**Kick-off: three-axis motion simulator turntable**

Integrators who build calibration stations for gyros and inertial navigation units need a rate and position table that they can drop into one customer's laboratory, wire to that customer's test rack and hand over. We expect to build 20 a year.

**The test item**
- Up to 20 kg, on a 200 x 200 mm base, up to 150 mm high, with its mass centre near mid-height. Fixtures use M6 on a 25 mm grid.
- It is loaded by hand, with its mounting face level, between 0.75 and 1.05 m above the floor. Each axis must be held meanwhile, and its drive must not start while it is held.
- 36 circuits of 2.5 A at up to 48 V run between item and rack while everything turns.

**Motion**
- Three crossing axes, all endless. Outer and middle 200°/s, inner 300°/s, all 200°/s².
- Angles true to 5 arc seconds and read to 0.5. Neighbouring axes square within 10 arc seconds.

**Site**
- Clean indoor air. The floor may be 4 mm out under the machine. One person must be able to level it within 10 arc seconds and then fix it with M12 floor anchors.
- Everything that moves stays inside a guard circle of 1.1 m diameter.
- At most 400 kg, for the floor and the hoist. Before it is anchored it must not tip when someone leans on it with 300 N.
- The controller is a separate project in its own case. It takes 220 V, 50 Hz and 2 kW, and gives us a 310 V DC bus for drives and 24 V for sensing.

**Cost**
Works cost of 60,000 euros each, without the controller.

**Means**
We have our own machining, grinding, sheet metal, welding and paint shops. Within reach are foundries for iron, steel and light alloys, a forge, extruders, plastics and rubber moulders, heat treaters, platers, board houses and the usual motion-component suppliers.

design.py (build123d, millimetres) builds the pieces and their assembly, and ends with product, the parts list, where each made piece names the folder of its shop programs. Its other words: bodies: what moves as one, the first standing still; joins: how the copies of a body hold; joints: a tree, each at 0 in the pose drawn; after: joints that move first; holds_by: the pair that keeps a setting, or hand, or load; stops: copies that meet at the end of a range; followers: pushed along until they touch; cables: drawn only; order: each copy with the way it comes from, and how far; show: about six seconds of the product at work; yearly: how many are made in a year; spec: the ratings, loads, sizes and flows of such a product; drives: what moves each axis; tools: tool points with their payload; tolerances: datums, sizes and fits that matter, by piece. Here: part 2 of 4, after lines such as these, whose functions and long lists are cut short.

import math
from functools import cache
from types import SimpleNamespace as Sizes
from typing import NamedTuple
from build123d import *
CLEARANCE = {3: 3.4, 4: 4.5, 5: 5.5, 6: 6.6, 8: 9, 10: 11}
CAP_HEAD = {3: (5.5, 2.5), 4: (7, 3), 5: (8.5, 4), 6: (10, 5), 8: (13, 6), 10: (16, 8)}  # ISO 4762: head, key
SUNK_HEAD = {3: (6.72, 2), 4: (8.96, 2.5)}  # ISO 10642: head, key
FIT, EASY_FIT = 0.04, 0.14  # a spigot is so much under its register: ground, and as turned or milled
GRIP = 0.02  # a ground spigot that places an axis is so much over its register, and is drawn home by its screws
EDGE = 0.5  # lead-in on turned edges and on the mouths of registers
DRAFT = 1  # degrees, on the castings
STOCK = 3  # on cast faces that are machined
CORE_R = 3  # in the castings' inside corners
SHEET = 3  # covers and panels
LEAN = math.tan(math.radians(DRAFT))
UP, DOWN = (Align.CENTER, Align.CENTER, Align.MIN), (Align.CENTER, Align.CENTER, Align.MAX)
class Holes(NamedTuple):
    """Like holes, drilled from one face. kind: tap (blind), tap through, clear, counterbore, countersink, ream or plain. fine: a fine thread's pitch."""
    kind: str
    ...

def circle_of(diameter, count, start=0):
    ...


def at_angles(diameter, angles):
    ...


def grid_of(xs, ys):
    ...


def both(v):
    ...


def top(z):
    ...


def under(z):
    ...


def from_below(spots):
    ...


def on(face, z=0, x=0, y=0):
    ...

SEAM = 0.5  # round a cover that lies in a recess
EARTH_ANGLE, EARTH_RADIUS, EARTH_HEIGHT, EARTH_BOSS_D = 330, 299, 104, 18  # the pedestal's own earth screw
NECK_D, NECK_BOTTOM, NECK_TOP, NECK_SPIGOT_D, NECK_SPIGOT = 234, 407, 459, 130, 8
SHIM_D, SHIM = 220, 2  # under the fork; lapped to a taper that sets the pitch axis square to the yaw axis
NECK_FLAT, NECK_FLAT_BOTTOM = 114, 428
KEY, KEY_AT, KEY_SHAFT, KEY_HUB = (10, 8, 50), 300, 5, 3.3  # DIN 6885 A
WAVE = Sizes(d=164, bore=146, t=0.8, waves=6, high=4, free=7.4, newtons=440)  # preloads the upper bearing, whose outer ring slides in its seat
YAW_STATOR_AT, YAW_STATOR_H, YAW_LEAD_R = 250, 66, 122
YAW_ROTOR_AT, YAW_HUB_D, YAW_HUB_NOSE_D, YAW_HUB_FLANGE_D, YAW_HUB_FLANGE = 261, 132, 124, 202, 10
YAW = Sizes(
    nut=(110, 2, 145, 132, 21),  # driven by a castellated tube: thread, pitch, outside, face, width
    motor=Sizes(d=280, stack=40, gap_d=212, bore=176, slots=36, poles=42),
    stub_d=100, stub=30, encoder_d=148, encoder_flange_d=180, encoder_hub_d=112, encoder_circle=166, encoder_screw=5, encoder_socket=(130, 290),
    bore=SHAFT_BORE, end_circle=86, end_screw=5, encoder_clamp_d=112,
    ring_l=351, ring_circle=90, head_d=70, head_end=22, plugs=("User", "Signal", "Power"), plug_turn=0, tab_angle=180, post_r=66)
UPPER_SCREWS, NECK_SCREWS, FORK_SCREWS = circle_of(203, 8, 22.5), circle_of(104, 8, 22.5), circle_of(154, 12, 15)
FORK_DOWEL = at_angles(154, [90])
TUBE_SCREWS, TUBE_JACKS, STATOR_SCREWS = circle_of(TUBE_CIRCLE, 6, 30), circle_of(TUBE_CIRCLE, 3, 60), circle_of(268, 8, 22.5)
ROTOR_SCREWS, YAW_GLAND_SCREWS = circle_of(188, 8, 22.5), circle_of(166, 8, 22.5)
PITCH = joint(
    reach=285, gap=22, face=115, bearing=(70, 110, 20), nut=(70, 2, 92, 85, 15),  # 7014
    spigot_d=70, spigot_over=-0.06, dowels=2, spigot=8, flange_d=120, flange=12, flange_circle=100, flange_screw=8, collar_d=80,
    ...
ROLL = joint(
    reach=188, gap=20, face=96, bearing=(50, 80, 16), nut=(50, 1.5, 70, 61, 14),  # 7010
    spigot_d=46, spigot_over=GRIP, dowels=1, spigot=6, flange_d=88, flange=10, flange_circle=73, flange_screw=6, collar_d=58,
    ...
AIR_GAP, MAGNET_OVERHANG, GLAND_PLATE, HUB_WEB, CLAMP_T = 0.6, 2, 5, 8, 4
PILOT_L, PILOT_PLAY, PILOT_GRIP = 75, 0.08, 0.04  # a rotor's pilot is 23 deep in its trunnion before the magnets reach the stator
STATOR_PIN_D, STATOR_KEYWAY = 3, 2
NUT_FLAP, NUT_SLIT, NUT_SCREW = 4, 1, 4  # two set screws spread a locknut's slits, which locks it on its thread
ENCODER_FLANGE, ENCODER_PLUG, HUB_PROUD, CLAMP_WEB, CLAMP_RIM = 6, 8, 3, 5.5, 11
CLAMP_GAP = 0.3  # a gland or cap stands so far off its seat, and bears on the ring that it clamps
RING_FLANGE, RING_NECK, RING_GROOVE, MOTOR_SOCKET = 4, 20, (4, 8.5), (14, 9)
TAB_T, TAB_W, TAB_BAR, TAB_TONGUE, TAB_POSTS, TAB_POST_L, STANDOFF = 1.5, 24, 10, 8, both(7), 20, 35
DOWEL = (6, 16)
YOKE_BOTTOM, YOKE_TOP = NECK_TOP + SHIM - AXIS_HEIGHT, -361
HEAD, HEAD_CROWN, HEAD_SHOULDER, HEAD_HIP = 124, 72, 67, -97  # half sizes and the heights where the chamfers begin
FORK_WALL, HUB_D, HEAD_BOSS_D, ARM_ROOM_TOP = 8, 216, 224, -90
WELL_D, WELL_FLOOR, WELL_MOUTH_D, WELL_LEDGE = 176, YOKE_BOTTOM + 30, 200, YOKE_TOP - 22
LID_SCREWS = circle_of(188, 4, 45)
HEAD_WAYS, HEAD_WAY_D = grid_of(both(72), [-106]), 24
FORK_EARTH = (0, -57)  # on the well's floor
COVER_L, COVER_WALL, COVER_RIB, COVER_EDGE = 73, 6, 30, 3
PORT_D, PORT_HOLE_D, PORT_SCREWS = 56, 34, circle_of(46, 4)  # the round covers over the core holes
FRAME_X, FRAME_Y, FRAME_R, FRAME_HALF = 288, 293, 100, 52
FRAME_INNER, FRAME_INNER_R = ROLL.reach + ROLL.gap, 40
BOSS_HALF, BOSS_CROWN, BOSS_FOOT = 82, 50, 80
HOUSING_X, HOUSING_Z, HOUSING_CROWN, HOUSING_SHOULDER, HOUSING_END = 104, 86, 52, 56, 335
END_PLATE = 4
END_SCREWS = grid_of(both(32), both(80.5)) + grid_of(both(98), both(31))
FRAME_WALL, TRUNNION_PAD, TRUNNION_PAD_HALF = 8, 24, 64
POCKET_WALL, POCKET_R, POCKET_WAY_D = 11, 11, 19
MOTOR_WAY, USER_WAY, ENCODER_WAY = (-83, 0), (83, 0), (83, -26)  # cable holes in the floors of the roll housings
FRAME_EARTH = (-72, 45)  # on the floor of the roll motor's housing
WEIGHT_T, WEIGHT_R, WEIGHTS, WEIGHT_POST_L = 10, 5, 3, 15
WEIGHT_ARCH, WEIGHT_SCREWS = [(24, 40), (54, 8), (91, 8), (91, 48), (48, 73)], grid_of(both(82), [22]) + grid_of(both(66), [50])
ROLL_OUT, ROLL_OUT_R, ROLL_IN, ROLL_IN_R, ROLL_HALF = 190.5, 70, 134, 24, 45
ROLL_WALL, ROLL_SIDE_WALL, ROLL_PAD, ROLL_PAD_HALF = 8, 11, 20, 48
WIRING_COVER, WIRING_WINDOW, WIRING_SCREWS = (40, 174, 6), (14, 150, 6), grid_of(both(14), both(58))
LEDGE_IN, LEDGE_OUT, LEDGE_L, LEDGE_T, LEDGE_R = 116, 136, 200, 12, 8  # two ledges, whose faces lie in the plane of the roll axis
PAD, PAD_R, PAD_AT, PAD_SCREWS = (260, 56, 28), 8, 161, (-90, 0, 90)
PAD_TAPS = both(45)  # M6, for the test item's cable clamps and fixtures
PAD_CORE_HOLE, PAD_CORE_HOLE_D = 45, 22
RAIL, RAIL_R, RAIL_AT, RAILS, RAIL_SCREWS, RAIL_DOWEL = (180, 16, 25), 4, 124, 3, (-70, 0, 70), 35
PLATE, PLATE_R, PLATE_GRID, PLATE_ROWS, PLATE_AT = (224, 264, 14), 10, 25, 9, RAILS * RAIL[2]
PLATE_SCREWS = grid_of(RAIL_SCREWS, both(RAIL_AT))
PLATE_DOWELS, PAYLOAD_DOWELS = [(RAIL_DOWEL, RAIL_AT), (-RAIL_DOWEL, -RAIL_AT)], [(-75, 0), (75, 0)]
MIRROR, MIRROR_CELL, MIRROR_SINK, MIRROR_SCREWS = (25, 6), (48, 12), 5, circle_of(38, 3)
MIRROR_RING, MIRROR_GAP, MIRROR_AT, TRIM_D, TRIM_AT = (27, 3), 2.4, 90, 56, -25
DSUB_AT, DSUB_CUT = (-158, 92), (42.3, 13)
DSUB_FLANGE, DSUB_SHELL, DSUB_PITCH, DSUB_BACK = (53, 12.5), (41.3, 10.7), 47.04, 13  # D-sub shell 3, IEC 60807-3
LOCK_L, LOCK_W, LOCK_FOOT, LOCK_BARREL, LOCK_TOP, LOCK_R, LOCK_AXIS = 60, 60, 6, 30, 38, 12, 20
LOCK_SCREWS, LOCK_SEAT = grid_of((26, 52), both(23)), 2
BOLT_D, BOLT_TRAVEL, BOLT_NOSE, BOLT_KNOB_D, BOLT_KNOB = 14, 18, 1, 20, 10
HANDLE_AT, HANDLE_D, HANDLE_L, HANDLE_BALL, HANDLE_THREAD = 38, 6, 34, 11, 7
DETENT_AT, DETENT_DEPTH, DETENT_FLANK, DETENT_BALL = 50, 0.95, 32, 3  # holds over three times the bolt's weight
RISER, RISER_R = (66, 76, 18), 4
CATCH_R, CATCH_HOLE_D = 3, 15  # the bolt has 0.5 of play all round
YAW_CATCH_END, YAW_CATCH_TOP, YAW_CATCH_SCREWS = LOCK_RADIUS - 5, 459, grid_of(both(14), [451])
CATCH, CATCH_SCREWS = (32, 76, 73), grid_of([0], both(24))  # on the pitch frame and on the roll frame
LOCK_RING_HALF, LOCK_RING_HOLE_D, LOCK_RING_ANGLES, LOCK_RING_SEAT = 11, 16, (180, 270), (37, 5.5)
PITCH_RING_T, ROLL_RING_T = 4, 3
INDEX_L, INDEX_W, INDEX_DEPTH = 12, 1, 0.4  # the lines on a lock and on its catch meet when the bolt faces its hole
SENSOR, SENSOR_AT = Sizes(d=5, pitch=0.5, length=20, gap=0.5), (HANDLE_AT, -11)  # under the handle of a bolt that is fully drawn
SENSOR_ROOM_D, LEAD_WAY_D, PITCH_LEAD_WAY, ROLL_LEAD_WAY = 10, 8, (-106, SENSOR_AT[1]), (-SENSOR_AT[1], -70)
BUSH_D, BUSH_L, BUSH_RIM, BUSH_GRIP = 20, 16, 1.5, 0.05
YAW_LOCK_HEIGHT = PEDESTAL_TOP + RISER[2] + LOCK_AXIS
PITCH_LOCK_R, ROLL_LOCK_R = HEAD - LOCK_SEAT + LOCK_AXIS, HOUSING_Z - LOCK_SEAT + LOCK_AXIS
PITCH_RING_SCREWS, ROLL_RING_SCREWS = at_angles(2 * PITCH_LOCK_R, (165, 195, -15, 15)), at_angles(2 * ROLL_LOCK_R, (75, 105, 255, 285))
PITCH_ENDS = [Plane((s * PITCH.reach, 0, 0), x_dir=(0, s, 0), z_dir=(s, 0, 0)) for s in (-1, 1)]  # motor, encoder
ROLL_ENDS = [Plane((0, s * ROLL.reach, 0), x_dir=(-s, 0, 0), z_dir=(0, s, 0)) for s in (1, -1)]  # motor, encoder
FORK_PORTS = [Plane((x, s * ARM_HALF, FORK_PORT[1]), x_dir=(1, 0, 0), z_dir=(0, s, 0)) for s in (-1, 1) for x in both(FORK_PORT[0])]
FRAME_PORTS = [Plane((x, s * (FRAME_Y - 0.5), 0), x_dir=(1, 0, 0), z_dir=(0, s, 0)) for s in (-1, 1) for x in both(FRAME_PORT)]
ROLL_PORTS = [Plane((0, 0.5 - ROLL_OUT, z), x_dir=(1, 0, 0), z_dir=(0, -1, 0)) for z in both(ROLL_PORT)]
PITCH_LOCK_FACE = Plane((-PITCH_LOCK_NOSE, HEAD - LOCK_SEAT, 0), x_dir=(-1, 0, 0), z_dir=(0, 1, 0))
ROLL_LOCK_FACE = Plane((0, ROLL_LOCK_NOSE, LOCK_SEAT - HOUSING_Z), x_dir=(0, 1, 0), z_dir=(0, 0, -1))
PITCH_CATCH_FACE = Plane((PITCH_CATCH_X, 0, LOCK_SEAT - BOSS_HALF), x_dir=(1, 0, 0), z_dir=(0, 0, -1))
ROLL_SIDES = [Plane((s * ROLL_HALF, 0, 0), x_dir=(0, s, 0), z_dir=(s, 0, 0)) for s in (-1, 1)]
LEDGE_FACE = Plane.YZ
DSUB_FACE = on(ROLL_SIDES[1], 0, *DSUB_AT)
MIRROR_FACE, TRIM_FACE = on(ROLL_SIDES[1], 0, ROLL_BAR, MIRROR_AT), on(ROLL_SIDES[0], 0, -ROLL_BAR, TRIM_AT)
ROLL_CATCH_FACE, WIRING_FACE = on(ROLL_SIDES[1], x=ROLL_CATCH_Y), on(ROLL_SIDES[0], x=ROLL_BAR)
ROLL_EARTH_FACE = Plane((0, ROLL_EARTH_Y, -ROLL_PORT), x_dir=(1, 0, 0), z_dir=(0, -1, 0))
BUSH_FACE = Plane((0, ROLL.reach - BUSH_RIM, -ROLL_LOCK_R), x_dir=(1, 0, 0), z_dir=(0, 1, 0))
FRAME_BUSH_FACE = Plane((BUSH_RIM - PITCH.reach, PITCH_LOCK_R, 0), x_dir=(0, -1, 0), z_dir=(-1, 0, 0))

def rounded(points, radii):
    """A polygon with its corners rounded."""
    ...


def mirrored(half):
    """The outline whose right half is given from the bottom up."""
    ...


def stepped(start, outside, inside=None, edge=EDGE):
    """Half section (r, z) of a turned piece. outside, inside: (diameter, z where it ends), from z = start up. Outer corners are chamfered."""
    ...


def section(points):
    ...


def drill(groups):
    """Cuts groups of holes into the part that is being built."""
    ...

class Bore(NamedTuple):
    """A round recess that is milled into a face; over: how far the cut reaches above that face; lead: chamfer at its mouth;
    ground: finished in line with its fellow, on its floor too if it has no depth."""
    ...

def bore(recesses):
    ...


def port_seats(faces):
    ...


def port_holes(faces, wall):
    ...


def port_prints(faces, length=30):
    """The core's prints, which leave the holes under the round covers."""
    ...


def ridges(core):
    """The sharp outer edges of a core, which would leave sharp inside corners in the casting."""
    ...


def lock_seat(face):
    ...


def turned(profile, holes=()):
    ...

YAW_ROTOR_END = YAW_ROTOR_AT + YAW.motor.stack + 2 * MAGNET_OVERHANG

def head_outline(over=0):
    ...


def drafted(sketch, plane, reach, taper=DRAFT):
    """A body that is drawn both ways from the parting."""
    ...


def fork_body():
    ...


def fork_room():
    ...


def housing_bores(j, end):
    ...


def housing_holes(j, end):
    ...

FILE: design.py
def lead_way(j, end, lock_face, spot):
    """Two holes that meet: one under a lock's sensor, and one from the face of the motor's housing."""
    under_sensor = end.to_local_coords(lock_face.from_local_coords((*SENSOR_AT, 0)))
    return [Holes("plain", SENSOR_ROOM_D, lock_face, [SENSOR_AT], math.dist(spot, tuple(under_sensor)[:2]) + LEAD_WAY_D / 2),
            Holes("plain", LEAD_WAY_D, on(end, j.face), [spot], j.face - under_sensor.Z)]


FORK_BORES = [*[b for end in PITCH_ENDS for b in housing_bores(PITCH, end)], *port_seats(FORK_PORTS),
              Bore(under(YOKE_BOTTOM), NECK_SPIGOT_D, NECK_SPIGOT - SHIM + 1, lead=EDGE),
              Bore(top(YOKE_TOP), WELL_MOUTH_D, YOKE_TOP - WELL_LEDGE, over=3), Bore(top(WELL_LEDGE), WELL_D, WELL_LEDGE - WELL_FLOOR)]
FORK_HOLES = [*[h for end in PITCH_ENDS for h in housing_holes(PITCH, end)], *port_holes(FORK_PORTS, FORK_WALL),
              Holes("clear", 10, under(YOKE_BOTTOM), FORK_SCREWS, WELL_FLOOR - YOKE_BOTTOM),
              Holes("ream", DOWEL[0], under(YOKE_BOTTOM), from_below(FORK_DOWEL), DOWEL[1] / 2 + 2),
              Holes("tap", 3, top(WELL_LEDGE), LID_SCREWS, 8), Holes("tap", 4, PITCH_LOCK_FACE, LOCK_SCREWS, 9),
              *lead_way(PITCH, PITCH_ENDS[0], PITCH_LOCK_FACE, PITCH_LEAD_WAY)]
FORK_WAYS = [Bore(on(end, PITCH.face, *spot), HEAD_WAY_D, FORK_WALL + 3, lead=EDGE) for end in PITCH_ENDS for spot in HEAD_WAYS]
WELL_HOLES = [Holes("tap", 4, top(WELL_FLOOR), [FORK_EARTH], 9), Holes("tap", 4, top(WELL_FLOOR), circle_of(YAW.ring_circle, 4, 45), 10)]


def make_fork():
    with BuildPart() as fork:
        add(fork_body())
        add(fork_room(), mode=Mode.SUBTRACT)
        split(bisect_by=top(HEAD), keep=Keep.BOTTOM)
        split(bisect_by=top(YOKE_BOTTOM), keep=Keep.TOP)
        with Locations(*[on(end, PITCH.face) for end in PITCH_ENDS]):
            Box(3 * HEAD, 3 * HEAD, STOCK + 1, align=UP, mode=Mode.SUBTRACT)
        extrude(lock_seat(PITCH_LOCK_FACE), amount=LOCK_SEAT + 1, mode=Mode.SUBTRACT)
        bore(FORK_BORES + FORK_WAYS)
        drill(FORK_HOLES + WELL_HOLES)
    return fork.part


LID_HOLES = [Holes("countersink", 3, top(SHEET), LID_SCREWS, SHEET)]


def make_well_lid():
    with BuildPart() as lid:
        Cylinder(WELL_MOUTH_D / 2 - SEAM, SHEET, align=UP)
        drill(LID_HOLES)
    return lid.part


PORT_COVER_HOLES = [Holes("countersink", 3, top(SHEET), PORT_SCREWS, SHEET)]


def make_round_cover():
    with BuildPart() as cover:
        Cylinder(PORT_D / 2, SHEET, align=UP)
        drill(PORT_COVER_HOLES)
    return cover.part


@cache
def cover_body():
    with BuildPart() as body:
        extrude(top(-STOCK) * rounded(head_outline(), [COVER_EDGE + 1] * 8), amount=COVER_L + STOCK, taper=DRAFT)
        fillet(body.faces().sort_by(Axis.Z)[-1].edges(), COVER_EDGE)
    return body.part


@cache
def cover_room():
    with BuildPart() as room:
        with BuildSketch(top(-STOCK - 1)):
            Polygon(*head_outline(), align=None)
            offset(amount=-COVER_WALL, kind=Kind.INTERSECTION)
            with PolarLocations(PITCH.seat_flange_d / 2 - STOCK + COVER_RIB, 4):  # four round ribs centre the cover on the seat's flange
                Circle(COVER_RIB, mode=Mode.SUBTRACT)
            fillet(vertices(), CORE_R + 2)
        extrude(amount=COVER_L - COVER_WALL + STOCK + 1, taper=DRAFT)
        fillet(room.faces().sort_by(Axis.Z)[-1].edges(), CORE_R)
    return room.part


COVER_SCREW_AT = PITCH.seat_flange / 2
COVER_SCREW_FACES = [Plane((0, s * (HEAD - COVER_SCREW_AT * LEAN), COVER_SCREW_AT), x_dir=(1, 0, 0), z_dir=(0, s, 0)) for s in (1, -1)]
COVER_BORES = [Bore(under(0), PITCH.seat_flange_d + 0.2, PITCH.seat_flange + 1)]
COVER_HOLES = [Holes("countersink", 4, f, [(0, 0)], HEAD - PITCH.seat_flange_d / 2 + 1) for f in COVER_SCREW_FACES]


def make_pitch_cover():
    with BuildPart() as cover:
        add(cover_body())
        add(cover_room(), mode=Mode.SUBTRACT)
        split(bisect_by=Plane.XY, keep=Keep.TOP)
        bore(COVER_BORES)
        drill(COVER_HOLES)
    return cover.part


# ================================================================ pitch frame
def square(half_x, half_y, radius):
    with BuildSketch() as sketch:
        RectangleRounded(2 * half_x, 2 * half_y, radius)
    return sketch.sketch


def housing_outline():
    return mirrored([(HOUSING_CROWN, -HOUSING_Z), (HOUSING_X, -HOUSING_SHOULDER), (HOUSING_X + HOUSING_SHOULDER * LEAN, 0), (HOUSING_X, HOUSING_SHOULDER),
                     (HOUSING_CROWN, HOUSING_Z)])


def pocket_outline(stock=0):
    wall = POCKET_WALL + stock
    x, z, crown_x, shoulder = HOUSING_X - wall, HOUSING_Z - wall, HOUSING_CROWN - wall / 4, HOUSING_SHOULDER - wall / 2 - 1
    return mirrored([(crown_x, -z), (x, -shoulder), (x, shoulder), (crown_x, z)]), [POCKET_R] * 8


def boss_outline(wall=0):
    """The pitch frame seen along its own axis: a bar that swells round the trunnions."""
    bar, foot, crown_y, high = FRAME_HALF - wall, BOSS_FOOT - wall / 2, BOSS_CROWN - wall / 2, BOSS_HALF - wall
    return mirrored([(crown_y, -high), (foot, -bar), (HOUSING_END, -bar), (HOUSING_END, bar), (foot, bar), (crown_y, high)])


@cache
def frame_body():
    with BuildPart() as body:
        add(drafted(square(FRAME_X, FRAME_Y, FRAME_R), Plane.XY, HOUSING_Z))
        with BuildSketch(Plane.YZ):
            Polygon(*boss_outline(), align=None)
        extrude(amount=FRAME_X + 1, both=True, mode=Mode.INTERSECT)
        with BuildPart():  # the two roll housings
            with BuildSketch(Plane.XZ):
                Polygon(*housing_outline(), align=None)
            extrude(amount=HOUSING_END + STOCK + 2, both=True)
            add(drafted(square(FRAME_X, HOUSING_END + STOCK + 1, 1), Plane.XY, HOUSING_Z + 1), mode=Mode.INTERSECT)
        add(drafted(square(FRAME_INNER, FRAME_INNER, FRAME_INNER_R), Plane.XY, HOUSING_Z + 1, -DRAFT), mode=Mode.SUBTRACT)
    return body.part


@cache
def frame_room():
    with BuildPart() as room:
        add(drafted(square(FRAME_X - FRAME_WALL, FRAME_Y - FRAME_WALL, FRAME_R - FRAME_WALL), Plane.XY, HOUSING_Z))
        with BuildSketch(Plane.YZ):
            Polygon(*boss_outline(FRAME_WALL), align=None)
        extrude(amount=FRAME_X + 1, both=True, mode=Mode.INTERSECT)
        add(drafted(square(FRAME_INNER + FRAME_WALL, FRAME_INNER + FRAME_WALL, FRAME_INNER_R + FRAME_WALL), Plane.XY, HOUSING_Z + 1, -DRAFT),
            mode=Mode.SUBTRACT)
        with BuildSketch():  # solid round the roll bearings, under the housings' floors, and behind the trunnions and the lock's bush
            Rectangle(ROLL.seat_d + 2 * FRAME_WALL, 2 * HOUSING_END)
            with Locations(*grid_of([0], both(ROLL.reach + ROLL.face))):
                RectangleRounded(2 * (HOUSING_X + FRAME_WALL), 2 * (FRAME_WALL + 2), 6)
            with Locations(*grid_of(both(PITCH.reach), [0])):
                RectangleRounded(2 * TRUNNION_PAD, 2 * TRUNNION_PAD_HALF, 8)
            with Locations((-FRAME_X, PITCH_LOCK_R)):
                RectangleRounded(2 * BUSH_D, 2 * BUSH_D, 8)
        extrude(amount=HOUSING_Z, both=True, mode=Mode.SUBTRACT)
        fillet(ridges(room.part), CORE_R)
        with Locations(*[on(end, -TRUNNION_PAD - 1) for end in PITCH_ENDS]):
            Cylinder(PITCH.spigot_d / 2 - STOCK, TRUNNION_PAD + 30, align=UP)
        add(port_prints(FRAME_PORTS))
    return room.part


def trunnion_seat(j, end, pad):
    return [Bore(end, j.flange_d + 4, 0, over=5, ground=True), Bore(end, j.spigot_d, pad + 1, lead=EDGE, ground=True)]


def trunnion_seat_holes(j, end):
    return [Holes("tap", j.flange_screw, end, j.trunnion_screws, 2 * j.flange_screw + 1), Holes("ream", DOWEL[0], end, j.dowel, DOWEL[1] / 2 + 1)]


FRAME_BORES = [*[b for end in PITCH_ENDS for b in trunnion_seat(PITCH, end, TRUNNION_PAD)], *[b for end in ROLL_ENDS for b in housing_bores(ROLL, end)],
               *port_seats(FRAME_PORTS), Bore(FRAME_BUSH_FACE, BUSH_D + 6, 0, over=3)]
FRAME_HOLES = [*[h for end in PITCH_ENDS for h in trunnion_seat_holes(PITCH, end)], *[h for end in ROLL_ENDS for h in housing_holes(ROLL, end)],
               *port_holes(FRAME_PORTS, FRAME_WALL),
               *[Holes("tap", 3, on(end, HOUSING_END - ROLL.reach), END_SCREWS, 8) for end in ROLL_ENDS],
               Holes("tap", 4, on(ROLL_ENDS[0], ROLL.face), [FRAME_EARTH], 9),
               Holes("tap", 4, ROLL_LOCK_FACE, LOCK_SCREWS, 9), Holes("tap", 6, PITCH_CATCH_FACE, CATCH_SCREWS, 12),
               Holes("tap", 4, PITCH_ENDS[0], PITCH_RING_SCREWS[:2], 9), Holes("tap through", 4, PITCH_ENDS[0], PITCH_RING_SCREWS[2:], FRAME_WALL - 1)]
FRAME_JIG_HOLES = [Holes("ream", BUSH_D, FRAME_BUSH_FACE, [(0, 0)], BUSH_D), Holes("tap", 4, on(ROLL_ENDS[1], ROLL.face), WEIGHT_SCREWS, 9)]
FRAME_WAYS = [Bore(on(ROLL_ENDS[k], ROLL.face, *spot), POCKET_WAY_D, FRAME_WALL + 3) for k, spot in ((0, MOTOR_WAY), (1, USER_WAY), (1, ENCODER_WAY))]
FRAME_LEAD_WAY = lead_way(ROLL, ROLL_ENDS[0], ROLL_LOCK_FACE, ROLL_LEAD_WAY)
CATCH_SEAT = (CATCH[0] + 18, CATCH[1] + 8, 9)


def make_pitch_frame():
    with BuildPart() as frame:
        add(frame_body())
        add(frame_room(), mode=Mode.SUBTRACT)
        Box(3 * FRAME_X, 2 * HOUSING_END, 3 * HOUSING_Z, mode=Mode.INTERSECT)
        for end in ROLL_ENDS:
            extrude(on(end, ROLL.face) * rounded(*pocket_outline()), amount=HOUSING_END, dir=end.z_dir, mode=Mode.SUBTRACT)
        extrude(lock_seat(ROLL_LOCK_FACE), amount=LOCK_SEAT + 1, mode=Mode.SUBTRACT)
        with BuildSketch(PITCH_CATCH_FACE):
            RectangleRounded(*CATCH_SEAT)
        extrude(amount=LOCK_SEAT + 1, mode=Mode.SUBTRACT)
        with BuildSketch(PITCH_ENDS[0]):  # the lock ring's seats
            with Locations(*grid_of(both(PITCH_LOCK_R - LOCK_RING_SEAT[1]), [0])):
                Rectangle(LOCK_RING_SEAT[0], 3 * FRAME_HALF)
        extrude(amount=FRAME_X - PITCH.reach + 1, mode=Mode.SUBTRACT)
        bore(FRAME_BORES + FRAME_WAYS)
        drill(FRAME_HOLES + FRAME_JIG_HOLES + FRAME_LEAD_WAY)
    return frame.part


END_PLATE_HOLES = [Holes("countersink", 3, top(END_PLATE), END_SCREWS, END_PLATE)]


def make_roll_end_plate():
    with BuildPart() as plate:
        with BuildSketch():
            Polygon(*housing_outline(), align=None)
        extrude(amount=END_PLATE)
        drill(END_PLATE_HOLES)
    return plate.part


WEIGHT_HOLES = [Holes("clear", 4, top(WEIGHT_T), WEIGHT_SCREWS, WEIGHT_T)]


def make_balance_weight():  # offsets the roll motor in the other housing, and the catch and the lock under the frame
    with BuildPart() as weight:
        with BuildSketch():
            Polygon(*mirrored(WEIGHT_ARCH), align=None)
            fillet(vertices(), WEIGHT_R)
        extrude(amount=WEIGHT_T)
        drill(WEIGHT_HOLES)
    return weight.part


# ================================================================ roll frame
@cache
def roll_body():
    with BuildPart() as body:
        add(drafted(square(ROLL_OUT, ROLL_OUT, ROLL_OUT_R), Plane.YZ, ROLL_HALF + STOCK))
        with BuildPart(mode=Mode.SUBTRACT) as opening:  # the opening, with the two ledges for the payload plate
            add(drafted(square(ROLL_IN, ROLL_IN, ROLL_IN_R), Plane.YZ, ROLL_HALF + STOCK + 1, -DRAFT))
            with BuildSketch(LEDGE_FACE.offset(STOCK)):
                with Locations(*grid_of([0], both(ROLL_IN))):
                    RectangleRounded(LEDGE_L, 2 * (ROLL_IN - LEDGE_IN), LEDGE_R)
            extrude(amount=-LEDGE_T - STOCK, taper=DRAFT, mode=Mode.SUBTRACT)
            fillet([edge for edge in ridges(opening.part) if abs(edge.center().X) < ROLL_HALF and edge.length > LEDGE_L / 2], CORE_R)
    return body.part


@cache
def roll_room():
    with BuildPart() as room:
        add(drafted(square(ROLL_OUT - ROLL_WALL, ROLL_OUT - ROLL_WALL, ROLL_OUT_R - ROLL_WALL), Plane.YZ, ROLL_HALF - ROLL_SIDE_WALL))
        add(drafted(square(LEDGE_OUT + ROLL_WALL, LEDGE_OUT + ROLL_WALL, ROLL_IN_R + ROLL_WALL), Plane.YZ, ROLL_HALF, -DRAFT), mode=Mode.SUBTRACT)
        with BuildSketch(Plane.YZ):  # solid behind the trunnions and the lock's bush, and opposite the bush for balance
            with Locations(*grid_of(both(ROLL.reach), [0])):
                RectangleRounded(2 * ROLL_PAD, 2 * ROLL_PAD_HALF, 8)
            with Locations(*grid_of([ROLL.reach], both(ROLL_LOCK_R))):
                RectangleRounded(2 * ROLL_PAD, 2 * BUSH_D, 8)
        extrude(amount=ROLL_HALF, both=True, mode=Mode.SUBTRACT)
        with Locations(on(ROLL_EARTH_FACE, STOCK)):
            Cylinder(EARTH_BOSS_D / 2, EARTH_BOSS_D, align=DOWN, mode=Mode.SUBTRACT)
        fillet(ridges(room.part), CORE_R)
        with Locations(*[on(end, -ROLL_PAD - 1) for end in ROLL_ENDS]):
            Cylinder(ROLL.spigot_d / 2 - STOCK, ROLL_PAD + 30, align=UP)
        with BuildSketch(Plane.YZ):  # prints that carry the core; the pads close their holes
            with Locations(*grid_of(both(PAD_CORE_HOLE), both(PAD_AT))):
                Circle(PAD_CORE_HOLE_D / 2)
        extrude(amount=ROLL_HALF + 25, both=True)
        add(port_prints(ROLL_PORTS))
    return room.part


ROLL_BORES = [*[b for end in ROLL_ENDS for b in trunnion_seat(ROLL, end, ROLL_PAD)], *port_seats(ROLL_PORTS), Bore(BUSH_FACE, BUSH_D + 6, 0, over=3)]
ROLL_EARTH_SEAT, ROLL_EARTH_HOLE = Bore(ROLL_EARTH_FACE, EARTH_BOSS_D + 4, 0, over=STOCK + 1), Holes("tap", 4, ROLL_EARTH_FACE, [(0, 0)], 9)
LEDGE_SEAT = (LEDGE_L + 24, 32, 11)
LEDGE_SEATS = grid_of([0], both(LEDGE_OUT - LEDGE_SEAT[1] / 2))
ROLL_HOLES = [*[h for end in ROLL_ENDS for h in trunnion_seat_holes(ROLL, end)], *port_holes(ROLL_PORTS, ROLL_WALL),
              *[Holes("tap through", 6, side, grid_of(PAD_SCREWS, both(PAD_AT)), ROLL_SIDE_WALL + 1) for side in ROLL_SIDES],
              Holes("tap through", 6, LEDGE_FACE, PLATE_SCREWS, LEDGE_T), Holes("ream", DOWEL[0], LEDGE_FACE, PLATE_DOWELS, LEDGE_T),
              Holes("tap", 6, ROLL_CATCH_FACE, CATCH_SCREWS, 12), Holes("tap through", 3, on(WIRING_FACE, -SHEET), WIRING_SCREWS, ROLL_SIDE_WALL - SHEET + 1),
              Holes("tap through", 3, DSUB_FACE, grid_of([0], both(DSUB_PITCH / 2)), ROLL_SIDE_WALL + 1),
              Holes("ream", BUSH_D, BUSH_FACE, [(0, 0)], ROLL_PAD + 2),
              Holes("tap", 3, MIRROR_FACE, MIRROR_SCREWS, 7), Holes("tap through", 6, TRIM_FACE, [(0, 0)], ROLL_SIDE_WALL + 1),
              Holes("tap", 4, ROLL_ENDS[0], ROLL_RING_SCREWS, 9)]


def make_roll_frame():
    with BuildPart() as frame:
        add(roll_body())
        add(roll_room(), mode=Mode.SUBTRACT)
        Box(2 * ROLL_HALF, 3 * ROLL_OUT, 3 * ROLL_OUT, mode=Mode.INTERSECT)
        with BuildSketch(LEDGE_FACE):
            with Locations(*LEDGE_SEATS):
                RectangleRounded(*LEDGE_SEAT)
        extrude(amount=ROLL_HALF, mode=Mode.SUBTRACT)
        with BuildSketch(WIRING_FACE):
            RectangleRounded(*WIRING_COVER)
            offset(amount=SEAM)
        extrude(amount=-SHEET, mode=Mode.SUBTRACT)
        with BuildSketch(WIRING_FACE):
            RectangleRounded(*WIRING_WINDOW)
        extrude(amount=-ROLL_SIDE_WALL - 1, mode=Mode.SUBTRACT)
        with BuildSketch(DSUB_FACE):
            RectangleRounded(DSUB_CUT[1], DSUB_CUT[0], 3.5)
        extrude(amount=-ROLL_SIDE_WALL - 1, mode=Mode.SUBTRACT)
        with BuildSketch(ROLL_ENDS[0]):  # the lock ring's seats
            with Locations(*grid_of([0], both(ROLL_LOCK_R - LOCK_RING_SEAT[1]))):
                Rectangle(3 * ROLL_HALF, LOCK_RING_SEAT[0])
        extrude(amount=ROLL_OUT - ROLL.reach + 1, mode=Mode.SUBTRACT)
        bore([*ROLL_BORES, ROLL_EARTH_SEAT])
        drill([*ROLL_HOLES, ROLL_EARTH_HOLE])
    return frame.part


WIRING_COVER_HOLES = [Holes("countersink", 3, top(SHEET), WIRING_SCREWS, SHEET)]


def make_wiring_cover():
    with BuildPart() as cover:
        with BuildSketch():
            RectangleRounded(*WIRING_COVER)
        extrude(amount=SHEET)
        drill(WIRING_COVER_HOLES)
    return cover.part


PAD_HOLES = [Holes("counterbore", 6, top(PAD[2]), grid_of(PAD_SCREWS, [0]), PAD[2], 8), Holes("tap", 6, top(PAD[2]), grid_of(PAD_TAPS, [0]), 12)]


def make_mounting_pad():
    with BuildPart() as pad:
        with BuildSketch():
            RectangleRounded(PAD[0], PAD[1], PAD_R)
        extrude(amount=PAD[2])
        chamfer(pad.faces().sort_by(Axis.Z)[-1].edges(), 1)
        drill(PAD_HOLES)
    return pad.part


def make_counterweight_pad():  # the pads on the open side are of steel, and offset the plate, its rails and the catch
    return make_mounting_pad()


RAIL_HOLES = [Holes("clear", 6, top(RAIL[2]), grid_of(RAIL_SCREWS, [0]), RAIL[2]), Holes("ream", DOWEL[0], top(RAIL[2]), [(RAIL_DOWEL, 0)], RAIL[2])]


def make_spacer_rail():
    with BuildPart() as rail:
        with BuildSketch():
            RectangleRounded(RAIL[0], RAIL[1], RAIL_R)
        extrude(amount=RAIL[2])
        drill(RAIL_HOLES)
    return rail.part


PLATE_LINES, PLATE_T = [PLATE_GRID * (k - PLATE_ROWS // 2) for k in range(PLATE_ROWS)], PLATE[2]
PLATE_HOLES = [Holes("tap", 6, top(PLATE_T), [p for p in grid_of(PLATE_LINES, PLATE_LINES) if p not in PAYLOAD_DOWELS], 8),  # tapped directly, without inserts
               Holes("clear", 6, top(PLATE_T), PLATE_SCREWS, PLATE_T), Holes("ream", DOWEL[0], top(PLATE_T), from_below(PLATE_DOWELS), PLATE_T),
               Holes("ream", DOWEL[0], top(PLATE_T), PAYLOAD_DOWELS, 9)]


def make_payload_plate():  # its payload face is lapped flat
    with BuildPart() as plate:
        with BuildSketch():
            RectangleRounded(PLATE[0], PLATE[1], PLATE_R)
        extrude(amount=PLATE_T)
        drill(PLATE_HOLES)
    return plate.part


MIRROR_CELL_PROFILE = stepped(1 - MIRROR_GAP, [(MIRROR_RING[0], 0), MIRROR_CELL],
                              [(MIRROR[0] - 7, MIRROR_CELL[1] - MIRROR_SINK), (MIRROR[0] + 0.15, MIRROR_CELL[1])])
MIRROR_CELL_HOLES = [Holes("clear", 3, top(MIRROR_CELL[1]), MIRROR_SCREWS, MIRROR_CELL[1])]


def make_mirror_cell():  # three screws tilt it against an O-ring
    return turned(MIRROR_CELL_PROFILE, MIRROR_CELL_HOLES)


TRIM_HOLES = [Holes("clear", 6, top(WEIGHT_T), [(0, 0)], WEIGHT_T)]


def make_trim_weight():  # trims the roll frame's balance
    with BuildPart() as weight:
        Cylinder(TRIM_D / 2, WEIGHT_T, align=UP)
        drill(TRIM_HOLES)
    return weight.part


# ================================================================ pieces of the pitch and roll joints
def trunnion(j):
    """Profile and holes of a hollow flanged trunnion: spigot, flange, collar, bearing seat, relief, locknut thread and stub."""
    outside = [(j.spigot_d + j.spigot_over, 0), (j.flange_d, j.flange), (j.collar_d, j.pair), (j.bearing[0], j.pair_end - 3),
               (j.nut[0] - 1.5 * j.nut[1], j.pair_end + 1), (j.nut[0], j.shoulder), (j.stub_d - FIT, j.end)]
    holes = [Holes("clear", j.flange_screw, under(0), j.trunnion_screws, j.flange), Holes("ream", DOWEL[0], under(0), from_below(j.dowel), j.flange),
             Holes("tap", j.end_screw, top(j.end), circle_of(j.end_circle, 6), 2 * j.end_screw + 1)]
    return stepped(-j.spigot, outside, [(j.bore, j.end)]), holes


def cartridge(j):
    """The sleeve that holds a bearing pair; its lip makes a dust gap on the trunnion's collar."""
    inside = [(j.collar_d + 1, j.lip + 3), (j.gland_bore, j.pair - j.spacer), (j.cartridge_bore, j.mouth)]
    holes = [Holes("clear", j.cartridge_screw, top(j.mouth), j.cartridge_screws, j.mouth - j.step),
             Holes("tap", j.gland_screw, top(j.mouth), j.gland_screws, 8),
             Holes("tap through", j.cartridge_screw, top(j.mouth), circle_of(j.cartridge_circle, 2, 15), j.mouth - j.step)]  # for jacking screws
    return stepped(j.lip, [(j.cartridge_d + GRIP, j.step), (j.cartridge_flange_d, j.mouth)], inside), holes


def gland(j):
    face = j.mouth + GLAND_PLATE
    return stepped(j.pair_end + j.spacer - CLAMP_GAP, [(j.bearing[1] - 0.1, j.mouth), (j.gland_d, face)],
                   [(j.gland_bore, face)]), [Holes("clear", j.gland_screw, top(face), j.gland_screws, GLAND_PLATE)]


def spacer(j):
    """Two of these fix the pair beside the encoder; without them the pair beside the motor floats."""
    inside, outside = j.gland_bore / 2, j.bearing[1] / 2 - 0.1
    return [(outside, 0), (outside, j.spacer), (inside, j.spacer), (inside, 0)]


def seat_holes(j, face):
    holes = [Holes("clear", j.seat_screw, face, j.seat_screws, j.seat_flange)]
    if j is PITCH:
        holes += [Holes("tap", 4, Plane((0, s * j.seat_flange_d / 2, j.face + COVER_SCREW_AT), x_dir=(1, 0, 0), z_dir=(0, s, 0)), [(0, 0)], 10)
                  for s in (1, -1)]
    return holes


def stator_pin_face(j):
    return Plane((j.jacket_d / 2, 0, (j.seat_top + j.stack_end) / 2), x_dir=(0, 1, 0), z_dir=(1, 0, 0))


def stator_shoulder_d(m):
    return m.d - 2 * m.rim + 1.5


def motor_seat(j):
    """The stator is keyed by a pin in the jacket, and clamped on the shoulder."""
    m, rim = j.motor, j.stack_end - CLAMP_GAP
    outside = [(j.seat_d - EASY_FIT, j.face), (j.seat_flange_d, j.seat_top), (j.jacket_d, rim)]
    holes = [*seat_holes(j, under(j.face)), Holes("ream", STATOR_PIN_D, stator_pin_face(j), [(0, 0)], j.stator_pin),
             Holes("tap", j.stator_screw, top(rim), j.stator_screws, 2.5 * j.stator_screw)]
    if j is PITCH:
        holes += [Holes("plain", LEAD_WAY_D, under(j.face), from_below([PITCH_LEAD_WAY]), j.seat_flange)]
    return stepped(j.stack_at - 8, outside, [(stator_shoulder_d(m), j.stack_at), (m.d + 0.05, rim)]), holes


def stator_clamp(j):
    """Its screws dish it by the gap under it, so that it keeps pressing when the jacket is warm."""
    holes = [Holes("clear", j.stator_screw, top(CLAMP_T), j.stator_screws, CLAMP_T)]
    return stepped(0, [(j.jacket_d, CLAMP_T)], [(stator_shoulder_d(j.motor), CLAMP_T)], 0.2), holes


def encoder_seat(j):
    floor = j.end - ENCODER_FLANGE
    holes = [*seat_holes(j, top(j.seat_top)), Holes("tap", j.encoder_screw, top(floor), circle_of(j.encoder_circle, 4, 45), 8)]
    return stepped(floor - 14, [(j.seat_d - EASY_FIT, j.face), (j.seat_flange_d, j.seat_top)],
                   [(j.encoder_d + 0.1, floor), (j.encoder_flange_d + 2, j.seat_top)]), holes


def rotor_hub(j):
    low, high = j.stack_at - MAGNET_OVERHANG, j.stack_end + MAGNET_OVERHANG
    holes = [Holes("clear", j.end_screw, top(j.end + HUB_WEB), circle_of(j.end_circle, 6), HUB_WEB), Holes("tap", j.clamp_screw, top(high), j.clamp_screws, 9),
             Holes("tap through", j.end_screw, top(j.end + HUB_WEB), circle_of(j.end_circle, 3, 30), HUB_WEB)]  # jacking screws ease the rotor in and out
    return stepped(low - CLAMP_T, [(j.motor.bore + 8, low), (j.motor.bore - 0.03, high)],
                   [(j.stub_d + FIT, j.end), (j.bore - 4, j.end + HUB_WEB), (j.hub_bore, high)]), holes


def rotor_pilot(j):
    """A plug in the rotor's hub that slides in the trunnion's bore, and keeps the magnets off the stator on their way in."""
    return stepped(j.end - PILOT_L, [(j.bore - PILOT_PLAY, j.end), (j.bore - 4 + PILOT_GRIP, j.end + HUB_WEB)])

def encoder_clamp(j):
    """Clamps the encoder's hub on the shaft's shoulder, and stays there when the slip ring is changed. z runs from the shaft's end."""
    holes = [Holes("clear", j.end_screw, top(CLAMP_WEB), circle_of(j.end_circle, 6), CLAMP_WEB)]
    if j is not YAW:
        holes += [Holes("tap through", 4, top(CLAMP_RIM), circle_of(j.ring_circle, 4, 45), CLAMP_RIM - HUB_PROUD)]
    return stepped(CLAMP_GAP, [(j.stub_d - EASY_FIT, HUB_PROUD), (j.encoder_clamp_d, CLAMP_RIM)],
                   [(j.bore + 1, CLAMP_WEB), (j.end_circle + CAP_HEAD[j.end_screw][0] + 2.5, CLAMP_RIM)]), holes


def rotor_clamp(j):
    return stepped(0, [(j.motor.bore + 8, CLAMP_T)], [(j.hub_bore, CLAMP_T)]), [Holes("clear", j.clamp_screw, top(CLAMP_T), j.clamp_screws, CLAMP_T)]


def make_pitch_trunnion():
    return turned(*trunnion(PITCH))


def make_roll_trunnion():
    return turned(*trunnion(ROLL))


def make_pitch_cartridge():
    return turned(*cartridge(PITCH))


def make_roll_cartridge():
    return turned(*cartridge(ROLL))


def make_pitch_gland():
    return turned(*gland(PITCH))


def make_roll_gland():
    return turned(*gland(ROLL))


def make_pitch_spacer():
    return turned(spacer(PITCH))


def make_roll_spacer():
    return turned(spacer(ROLL))


def make_pitch_motor_seat():
    return turned(*motor_seat(PITCH))


ROLL_SEAT_FLAT = ROLL_LEAD_WAY[1] + LEAD_WAY_D / 2  # lets the lock sensor's lead past the flange


def make_roll_motor_seat():
    with BuildPart() as seat:
        add(turned(*motor_seat(ROLL)))
        split(bisect_by=Plane.ZX.offset(ROLL_SEAT_FLAT), keep=Keep.TOP)
    return seat.part


def make_pitch_encoder_seat():
    return turned(*encoder_seat(PITCH))


def make_roll_encoder_seat():
    return turned(*encoder_seat(ROLL))


def make_pitch_rotor_hub():
    return turned(*rotor_hub(PITCH))


def make_roll_rotor_hub():
    return turned(*rotor_hub(ROLL))


def make_pitch_rotor_clamp():
    return turned(*rotor_clamp(PITCH))


def make_roll_rotor_clamp():
    return turned(*rotor_clamp(ROLL))


def make_pitch_rotor_pilot():
    return turned(rotor_pilot(PITCH))


def make_roll_rotor_pilot():
    return turned(rotor_pilot(ROLL))


def make_pitch_stator_clamp():
    return turned(*stator_clamp(PITCH))


def make_roll_stator_clamp():
    return turned(*stator_clamp(ROLL))


def make_yaw_encoder_clamp():
    return turned(*encoder_clamp(YAW))


def make_pitch_encoder_clamp():
    return turned(*encoder_clamp(PITCH))


def make_roll_encoder_clamp():
    return turned(*encoder_clamp(ROLL))


def tab_posts(j):
    return grid_of([j.post_r], TAB_POSTS)


def tab_outline(j):
    """A tongue in the groove of the slip ring's head keeps it from turning, and leaves it free in every other way."""
    tip, root, back = j.head_d / 2 - RING_GROOVE[0] + 1, j.post_r - TAB_BAR / 2, j.post_r + TAB_BAR / 2
    half = [(back, TAB_W / 2), (root, TAB_W / 2), (root, TAB_TONGUE / 2), (tip, TAB_TONGUE / 2)]
    return half + from_below(half)[::-1]


def tab(j):
    with BuildPart() as piece:
        with BuildSketch():
            Polygon(*tab_outline(j), align=None)
            with Locations(*tab_posts(j)):
                Circle(CLEARANCE[4] / 2, mode=Mode.SUBTRACT)
        extrude(amount=TAB_T)
    return piece.part


def make_yaw_tab():
    return tab(YAW)


def make_pitch_tab():
    return tab(PITCH)


def make_roll_tab():
    return tab(ROLL)


# ================================================================ stow locks
LOCK_BODY_HOLES = [Holes("clear", 4, top(LOCK_FOOT), LOCK_SCREWS, LOCK_FOOT), Holes("ream", BOLT_D, Plane.YZ.offset(LOCK_L), [(0, LOCK_AXIS)], LOCK_L),
                   Holes("tap through", 5, top(LOCK_TOP), [(DETENT_AT, 0)], LOCK_TOP - LOCK_AXIS),
                   Holes("tap through", SENSOR.d, under(0), from_below([SENSOR_AT]), LOCK_AXIS - 1, fine=SENSOR.pitch)]
LOCK_SLOT_FACE = Plane((HANDLE_AT - BOLT_TRAVEL / 2, -LOCK_BARREL / 2, LOCK_AXIS), x_dir=(1, 0, 0), z_dir=(0, -1, 0))
LOCK_SLOT = (BOLT_TRAVEL + HANDLE_D + 0.1, HANDLE_D + 0.1)


def index_line(face):
    """Engraves a line along that face's x, from its origin."""
    with BuildSketch(face) as line:
        SlotOverall(2 * INDEX_L, INDEX_W)
    extrude(line.sketch, amount=-INDEX_DEPTH, mode=Mode.SUBTRACT)


def make_lock_body():
    with BuildPart() as body:
        Box(LOCK_L, LOCK_BARREL, LOCK_TOP, align=(Align.MIN, Align.CENTER, Align.MIN))
        fillet(body.edges().filter_by(Axis.X).group_by(Axis.Z)[-1], LOCK_R)
        Box(LOCK_L, LOCK_W, LOCK_FOOT, align=(Align.MIN, Align.CENTER, Align.MIN))
        with BuildSketch(LOCK_SLOT_FACE):  # the handle's slot ends the bolt's travel
            SlotOverall(*LOCK_SLOT)
        extrude(amount=-LOCK_BARREL / 2, mode=Mode.SUBTRACT)
        drill(LOCK_BODY_HOLES)
        index_line(top(LOCK_TOP))
    return body.part


def bolt_profile():
    r, end, run = (BOLT_D - FIT) / 2, LOCK_L + BOLT_TRAVEL + 1, DETENT_DEPTH / math.tan(math.radians(DETENT_FLANK))
    notches = [p for z in (DETENT_AT, DETENT_AT + BOLT_TRAVEL) for p in ((r, z - run), (r - DETENT_DEPTH, z), (r, z + run))]
    knob = BOLT_KNOB_D / 2
    return [(0, -BOLT_NOSE), (r - 1, -BOLT_NOSE), (r, 1 - BOLT_NOSE), *notches, (r, end), (knob - 1, end), (knob, end + 1), (knob, end + BOLT_KNOB - 1),
            (knob - 1, end + BOLT_KNOB), (0, end + BOLT_KNOB)]


BOLT_FLAT = BOLT_D / 2 - 1
BOLT_HOLES = [Holes("tap through", 4, Plane((0, -BOLT_FLAT, HANDLE_AT), x_dir=(1, 0, 0), z_dir=(0, -1, 0)), [(0, 0)], BOLT_D)]
BOLT_BORES = [Bore(BOLT_HOLES[0].face, HANDLE_D + 2, 0, over=2)]


def make_lock_bolt():
    with BuildPart() as bolt:
        revolve(section(bolt_profile()), Axis.Z)
        bore(BOLT_BORES)
        drill(BOLT_HOLES)
    return bolt.part


HANDLE_PROFILE = stepped(-HANDLE_THREAD, [(4, -1.5), (3, 0), (HANDLE_D, HANDLE_L - HANDLE_BALL), (HANDLE_BALL - 2, HANDLE_L)])


def make_lock_handle():
    return turned(HANDLE_PROFILE)


RISER_HOLES = [Holes("clear", 4, top(RISER[2]), LOCK_SCREWS, RISER[2]), Holes("plain", SENSOR_ROOM_D, top(RISER[2]), [SENSOR_AT], RISER[2])]


def make_lock_riser():
    with BuildPart() as riser:
        with BuildSketch():
            with Locations((RISER[0] / 2, 0)):
                RectangleRounded(RISER[0], RISER[1], RISER_R)
        extrude(amount=RISER[2])
        chamfer(riser.faces().sort_by(Axis.Z)[-1].edges(), 1)
        drill(RISER_HOLES)
    return riser.part


YAW_CATCH_L = YAW_CATCH_END - NECK_FLAT
YAW_CATCH_HOLES = [Holes("counterbore", 6, top(YAW_CATCH_L), YAW_CATCH_SCREWS, YAW_CATCH_L, YAW_CATCH_L - 40),
                   Holes("plain", CATCH_HOLE_D, top(YAW_CATCH_L), [(0, YAW_LOCK_HEIGHT)], BOLT_TRAVEL)]
YAW_CATCH_H = YAW_CATCH_TOP - NECK_FLAT_BOTTOM - 1
YAW_CATCH_INDEX = Plane((0, YAW_CATCH_TOP, YAW_CATCH_L), x_dir=(0, 0, -1), z_dir=(0, 1, 0))
YAW_CATCH_UNDERSIDE = Plane((0, YAW_CATCH_TOP - YAW_CATCH_H, -NECK_FLAT), x_dir=(0, 0, 1), z_dir=(0, 1, 0))  # its origin is on the yaw axis


def make_yaw_catch():  # a full ring, so that the bolt goes home only in its hole; a flat in its bore is drawn onto the neck's
    with BuildPart() as catch:
        with BuildSketch(YAW_CATCH_UNDERSIDE):
            Circle(YAW_CATCH_END)
            Circle(NECK_D / 2 + 0.1, mode=Mode.SUBTRACT)
            with Locations((NECK_FLAT, 0)):
                Rectangle(10, 60, align=(Align.MIN, Align.CENTER))
        extrude(amount=YAW_CATCH_H)
        drill(YAW_CATCH_HOLES)
        index_line(YAW_CATCH_INDEX)
    return catch.part


def catch_holes(height):
    return [Holes("counterbore", 6, top(CATCH[2]), CATCH_SCREWS, CATCH[2], CATCH[2] - 40),
            Holes("plain", CATCH_HOLE_D, Plane.YZ.offset(CATCH[0] / 2), [(0, height)], CATCH[0])]


PITCH_CATCH_HOLES, ROLL_CATCH_HOLES = catch_holes(PITCH_LOCK_R - BOSS_HALF + LOCK_SEAT), catch_holes(ROLL_LOCK_R - ROLL_HALF)
CATCH_INDEX = on(top(CATCH[2]), x=-CATCH[0] / 2)


def frame_catch(holes):
    with BuildPart() as catch:
        with BuildSketch():
            RectangleRounded(CATCH[0], CATCH[1], CATCH_R)
        extrude(amount=CATCH[2])
        drill(holes)
        index_line(CATCH_INDEX)
    return catch.part


def make_pitch_catch():
    return frame_catch(PITCH_CATCH_HOLES)


def make_roll_catch():  # holds the plate face up
    return frame_catch(ROLL_CATCH_HOLES)


def lock_ring_holes(radius, thickness, screw_spots):
    return [Holes("countersink", 4, top(thickness), screw_spots, thickness),
            Holes("plain", LOCK_RING_HOLE_D, top(thickness), at_angles(2 * radius, LOCK_RING_ANGLES), thickness)]


LARGE_RING_HOLES = lock_ring_holes(PITCH_LOCK_R, PITCH_RING_T, PITCH_RING_SCREWS)
SMALL_RING_HOLES = lock_ring_holes(ROLL_LOCK_R, ROLL_RING_T, ROLL_RING_SCREWS)


def lock_ring(radius, thickness, holes):
    with BuildPart() as ring:
        with BuildSketch():
            Circle(radius + LOCK_RING_HALF)
            Circle(radius - LOCK_RING_HALF, mode=Mode.SUBTRACT)
        extrude(amount=thickness)
        drill(holes)
    return ring.part


def make_large_lock_ring():  # on the pitch frame
    return lock_ring(PITCH_LOCK_R, PITCH_RING_T, LARGE_RING_HOLES)


def make_small_lock_ring():  # on the roll frame
    return lock_ring(ROLL_LOCK_R, ROLL_RING_T, SMALL_RING_HOLES)


BUSH_PROFILE = stepped(-BUSH_L, [(BUSH_D + BUSH_GRIP, 0), (BUSH_D + 4, BUSH_RIM)], [(CATCH_HOLE_D, BUSH_RIM)], edge=0.4)


def make_lock_bush():
    return turned(BUSH_PROFILE)


# ================================================================ bought parts
EYE = Sizes(d=12, length=20.5, collar=30, collar_h=10, outer=54, inner=30, height=53)  # DIN 580 M12
PLUNGER = Sizes(d=5, length=12, stroke=0.9, gap=0.15)
STANDOFF_HEX, STANDOFF_THREAD = 7, 8
JACK_POST = Sizes(d=3, length=6, across=5, thread=6)
LUG = Sizes(hole=4.3, palm=8, t=1.6, end=14, tube=4.2, bore=2.6, barrel=7)  # bare ring terminal, 2.5 mm2, M4
LOCK_WASHER_T = 0.5
USER_D, POWER_D, MOTOR_D, SIGNAL_D, LEAD_D = 12, 7, 5.5, 5, 3  # screened cables; a lead is an earth wire or a sensor's cable
# slit rubber bushes line the cable holes and grip the cables: the hole, and the place and diameter of each cable
CABLE_BUSHES = {"Head bush": (HEAD_WAY_D, [(0, 0, POWER_D)]), "Sensor bush": (HEAD_WAY_D, [(0, 0, LEAD_D)]),
                "Triple head bush": (HEAD_WAY_D, [(-3.5, -2.5, USER_D), (3, 6.5, SIGNAL_D), (7, 0.5, SIGNAL_D)]),
                "Motor bush": (POCKET_WAY_D, [(0, 0, MOTOR_D), (0, 6, LEAD_D), (0, -6, LEAD_D)]),
                "User bush": (POCKET_WAY_D, [(0, 0, USER_D)]), "Encoder bush": (POCKET_WAY_D, [(0, 0, SIGNAL_D)])}
CABLE_BUSH_L, CABLE_BUSH_GRIP = 10, 0.8


@cache
def cap_screw(d, length):
    head, key = CAP_HEAD[d]
    with BuildPart() as screw:
        revolve(section(stepped(-length, [(d, 0), (head, d)], edge=d / 10)), Axis.Z)
        with BuildSketch(top(d)):
            RegularPolygon(key / 2, 6, major_radius=False)
        extrude(amount=-0.55 * d, mode=Mode.SUBTRACT)
    return screw.part


@cache
def sunk_screw(d, length):
    head, key = SUNK_HEAD[d]
    with BuildPart() as screw:
        revolve(section([(0, -length), (0.4 * d, -length), (d / 2, d / 10 - length), (d / 2, (d - head) / 2), (head / 2, 0), (0, 0)]), Axis.Z)
        with BuildSketch():
            RegularPolygon(key / 2, 6, major_radius=False)
        extrude(amount=-0.44 * d, mode=Mode.SUBTRACT)
    return screw.part


def make_dowel():
    return turned(stepped(0, [DOWEL], edge=0.6))


def stator_pin(j):
    return turned(stepped(0, [(STATOR_PIN_D, j.stator_pin)], edge=0.3))


def make_locknut_screw():
    with BuildPart() as screw:
        revolve(section(stepped(-NUT_FLAP - NUT_SLIT, [(NUT_SCREW, 0)], edge=0.4)), Axis.Z)
        with BuildSketch():
            RegularPolygon(NUT_SCREW / 4, 6, major_radius=False)
        extrude(amount=-NUT_SCREW / 2, mode=Mode.SUBTRACT)
    return screw.part


def make_earth_nut():
    with BuildPart() as nut:
        with BuildSketch():
            RegularPolygon(3.5, 6, major_radius=False)
            Circle(2, mode=Mode.SUBTRACT)
        extrude(amount=3.2)
    return nut.part


def make_earth_washer():
    with BuildPart() as washer:
        with BuildSketch():
            Circle(LUG.palm / 2)
            Circle(LUG.hole / 2, mode=Mode.SUBTRACT)
            with PolarLocations(LUG.palm / 2, 12):
                Rectangle(2, 0.4, mode=Mode.SUBTRACT)
        extrude(amount=LOCK_WASHER_T)
    return washer.part


def make_earth_lug():
    with BuildPart() as lug:
        with BuildSketch():
            Circle(LUG.palm / 2)
            Rectangle(LUG.end - LUG.barrel + 1, LUG.tube, align=(Align.MIN, Align.CENTER))
            Circle(LUG.hole / 2, mode=Mode.SUBTRACT)
        extrude(amount=LUG.t)
        with BuildSketch(Plane.YZ.offset(LUG.end)):
            with Locations((0, LUG.tube / 2 + 0.05)):
                Circle(LUG.tube / 2 - 0.01)
                Circle(LUG.bore / 2, mode=Mode.SUBTRACT)
        extrude(amount=-LUG.barrel)
    return lug.part


def hexagon_post(d, length, across, stud, tapped):
    with BuildPart() as post:
        with BuildSketch():
            RegularPolygon(across / 2, 6, major_radius=False)
        extrude(amount=length)
        Cylinder(d / 2, stud, align=DOWN)
        drill([Holes("tap", d, top(length), [(0, 0)], tapped)])
    return post.part


def standoff_post(length):
    return hexagon_post(4, length, STANDOFF_HEX, STANDOFF_THREAD, STANDOFF_THREAD)


def make_jack_post():
    return hexagon_post(JACK_POST.d, JACK_POST.length, JACK_POST.across, JACK_POST.thread, JACK_POST.length - 2)


def cable_bush(name):
    hole, cables = CABLE_BUSHES[name]
    with BuildPart() as bush:
        revolve(section(stepped(-CABLE_BUSH_L, [(hole + CABLE_BUSH_GRIP, 0)], edge=1)), Axis.Z)
        drill([Holes("plain", d, top(0), [(x, y)], CABLE_BUSH_L) for x, y, d in cables])
    return bush.part


def make_preload_spring():
    swing = (WAVE.high - WAVE.t) / 2
    rims = [Edge.make_spline([(x, y, swing + swing * math.cos(math.tau * k / 12)) for k, (x, y) in enumerate(circle_of(d, 12 * WAVE.waves))], periodic=True)
            for d in (WAVE.bore, WAVE.d)]
    with BuildPart() as spring:
        extrude(Face.make_surface_from_curves(*rims), amount=WAVE.t, dir=(0, 0, 1))
    return spring.part


def make_lifting_eye():
    wire = (EYE.outer - EYE.inner) / 2
    with BuildPart() as eye:
        revolve(section(stepped(-EYE.length, [(EYE.d, 0), (EYE.collar, 0.45 * EYE.collar_h)], edge=1)), Axis.Z)
        with Locations(top(0.45 * EYE.collar_h)):
            Cone(0.45 * EYE.collar, 0.28 * wire, 0.55 * EYE.collar_h, align=UP)
        with Locations(Location((0, 0, EYE.height - EYE.outer / 2 + 0.5), (90, 0, 0))):
            Torus((EYE.outer - wire) / 2, wire / 2 - 0.5)
    return eye.part


def make_key():
    with BuildPart() as key:
        with BuildSketch():
            SlotOverall(KEY[2], KEY[0])
        extrude(amount=KEY[1])
    return key.part


def race(size):
    """The circle that an angular contact bearing's balls run on, and their diameter."""
    return (size[0] + size[1]) / 2, 0.275 * (size[1] - size[0])


@cache
def bearing_ring(size, outer):
    """One ring; the outer ring's shoulder is left off at the top."""
    (circle, ball), width = race(size), size[2]
    inside, outside = (circle + 0.6 * ball, size[1]) if outer else (size[0], circle - 0.6 * ball)
    with BuildPart() as ring:
        with BuildSketch(Plane.XZ):
            with Locations(((inside + outside) / 4, width / 2)):
                Rectangle((outside - inside) / 2, width)
            chamfer(vertices().group_by(Axis.X)[-1 if outer else 0], 0.8)
            with Locations((circle / 2, width / 2)):
                Circle(0.51 * ball, mode=Mode.SUBTRACT)
                if outer:
                    Rectangle(0.9 * ball, width / 2, align=(Align.CENTER, Align.MIN), mode=Mode.SUBTRACT)
        revolve(axis=Axis.Z)
    return ring.part


@cache
def bearing_balls(size):
    circle, ball = race(size)
    with BuildPart() as balls:
        with BuildSketch(Plane.XZ):  # the cage
            with Locations((circle / 2, size[2] / 2 + 0.2 * ball)):
                Rectangle(0.3 * ball, 0.8 * ball)
        revolve(axis=Axis.Z)
        with Locations(top(size[2] / 2)), PolarLocations(circle / 2, int(2.4 * circle / ball)):
            Sphere(ball / 2)
    return balls.part


def locknut_holes(j):
    return Holes("tap through", NUT_SCREW, top(j.nut[4]), circle_of((j.nut[0] + j.nut[2]) / 2, 2, 45), NUT_FLAP)


def locknut(j):
    thread, _, outside, face, width = j.nut
    with BuildPart() as nut:
        revolve(section([(thread / 2, 0), (face / 2, 0), (outside / 2, width / 4), (outside / 2, width), (thread / 2, width)]), Axis.Z)
        with PolarLocations(outside / 2, 4):
            Box(outside / 14, outside / 11, width, align=UP, mode=Mode.SUBTRACT)
        with Locations(top(width - NUT_FLAP)), PolarLocations(thread / 3, 2, 45):
            Box(outside, outside, NUT_SLIT, align=(Align.MIN, Align.CENTER, Align.MAX), mode=Mode.SUBTRACT)
        drill([locknut_holes(j)])
    return nut.part


def stator(m):
    with BuildPart() as stack:
        revolve(section(stepped(0, [(m.d, m.stack)], [(m.gap_d, m.stack)], edge=0.3)), Axis.Z)
        with PolarLocations(m.gap_d / 2, m.slots):
            Box(2.4, 1.2, m.stack, align=UP, mode=Mode.SUBTRACT)
        with Locations((m.d / 2, 0)):
            Box(2 * STATOR_KEYWAY, STATOR_PIN_D + FIT, m.stack, align=UP, mode=Mode.SUBTRACT)
    return stack.part


def coil_heads(m, outside, head):
    inside = m.gap_d / 2 + 1.5
    with BuildPart() as coils:
        for z, way in ((0, -1), (m.stack, 1)):
            revolve(section([(inside, z), (outside, z), (outside, z + way * (head - 2)), (outside - 2, z + way * head), (inside + 2, z + way * head),
                             (inside, z + way * (head - 2))]), Axis.Z)
            with Locations(top(z + way * head)), PolarLocations((inside + outside) / 2, m.slots, 180 / m.slots):
                Box(outside - inside + 2, 1.5, 1.5 * head, mode=Mode.SUBTRACT)
    return coils.part


def motor_socket(m):
    """The mouth of the keyed socket on the coil heads; x points along the lead."""
    return Rot(0, 0, m.socket) * Pos(m.d / 2 - m.rim - 1, 0, m.stack + m.head + 1)


def windings(m):
    with BuildPart() as coils:
        add(coil_heads(m, m.d / 2 - m.rim, m.head))
        with Locations(motor_socket(m)):
            Box((m.d - m.gap_d) / 2 - m.rim - 3, *MOTOR_SOCKET, align=(Align.MAX, Align.CENTER, Align.CENTER))
    return coils.part


def rotor(m, holes=()):
    outside, length = m.gap_d - 2 * AIR_GAP, m.stack + 2 * MAGNET_OVERHANG
    with BuildPart() as ring:
        revolve(section(stepped(0, [(outside, length)], [(m.bore, length)])), Axis.Z)
        with PolarLocations(outside / 2, m.poles):  # gaps between the magnets
            Box(7, 0.8, length, align=UP, mode=Mode.SUBTRACT)
        drill(holes)
    return ring.part


YAW_STACK_AT, YAW_SLEEVE_BORE = (YAW_STATOR_H - YAW.motor.stack) / 2, YAW.motor.d - 24
YAW_STATOR_HOLES = [Holes("tap", 6, under(0), STATOR_SCREWS, 11)]
YAW_ROTOR_HOLES = [Holes("tap", 6, top(YAW_ROTOR_END - YAW_ROTOR_AT), ROTOR_SCREWS, 12)]


def make_yaw_stator():
    m = YAW.motor
    with BuildPart() as stack:
        revolve(section(stepped(0, [(m.d, YAW_STATOR_H)], [(YAW_SLEEVE_BORE, YAW_STACK_AT), (m.gap_d, YAW_STACK_AT + m.stack),
                                                           (YAW_SLEEVE_BORE, YAW_STATOR_H)])), Axis.Z)
        with PolarLocations(m.gap_d / 2, m.slots):
            Box(2.4, 1.5, YAW_STATOR_H, align=UP, mode=Mode.SUBTRACT)
        drill(YAW_STATOR_HOLES)
    return stack.part
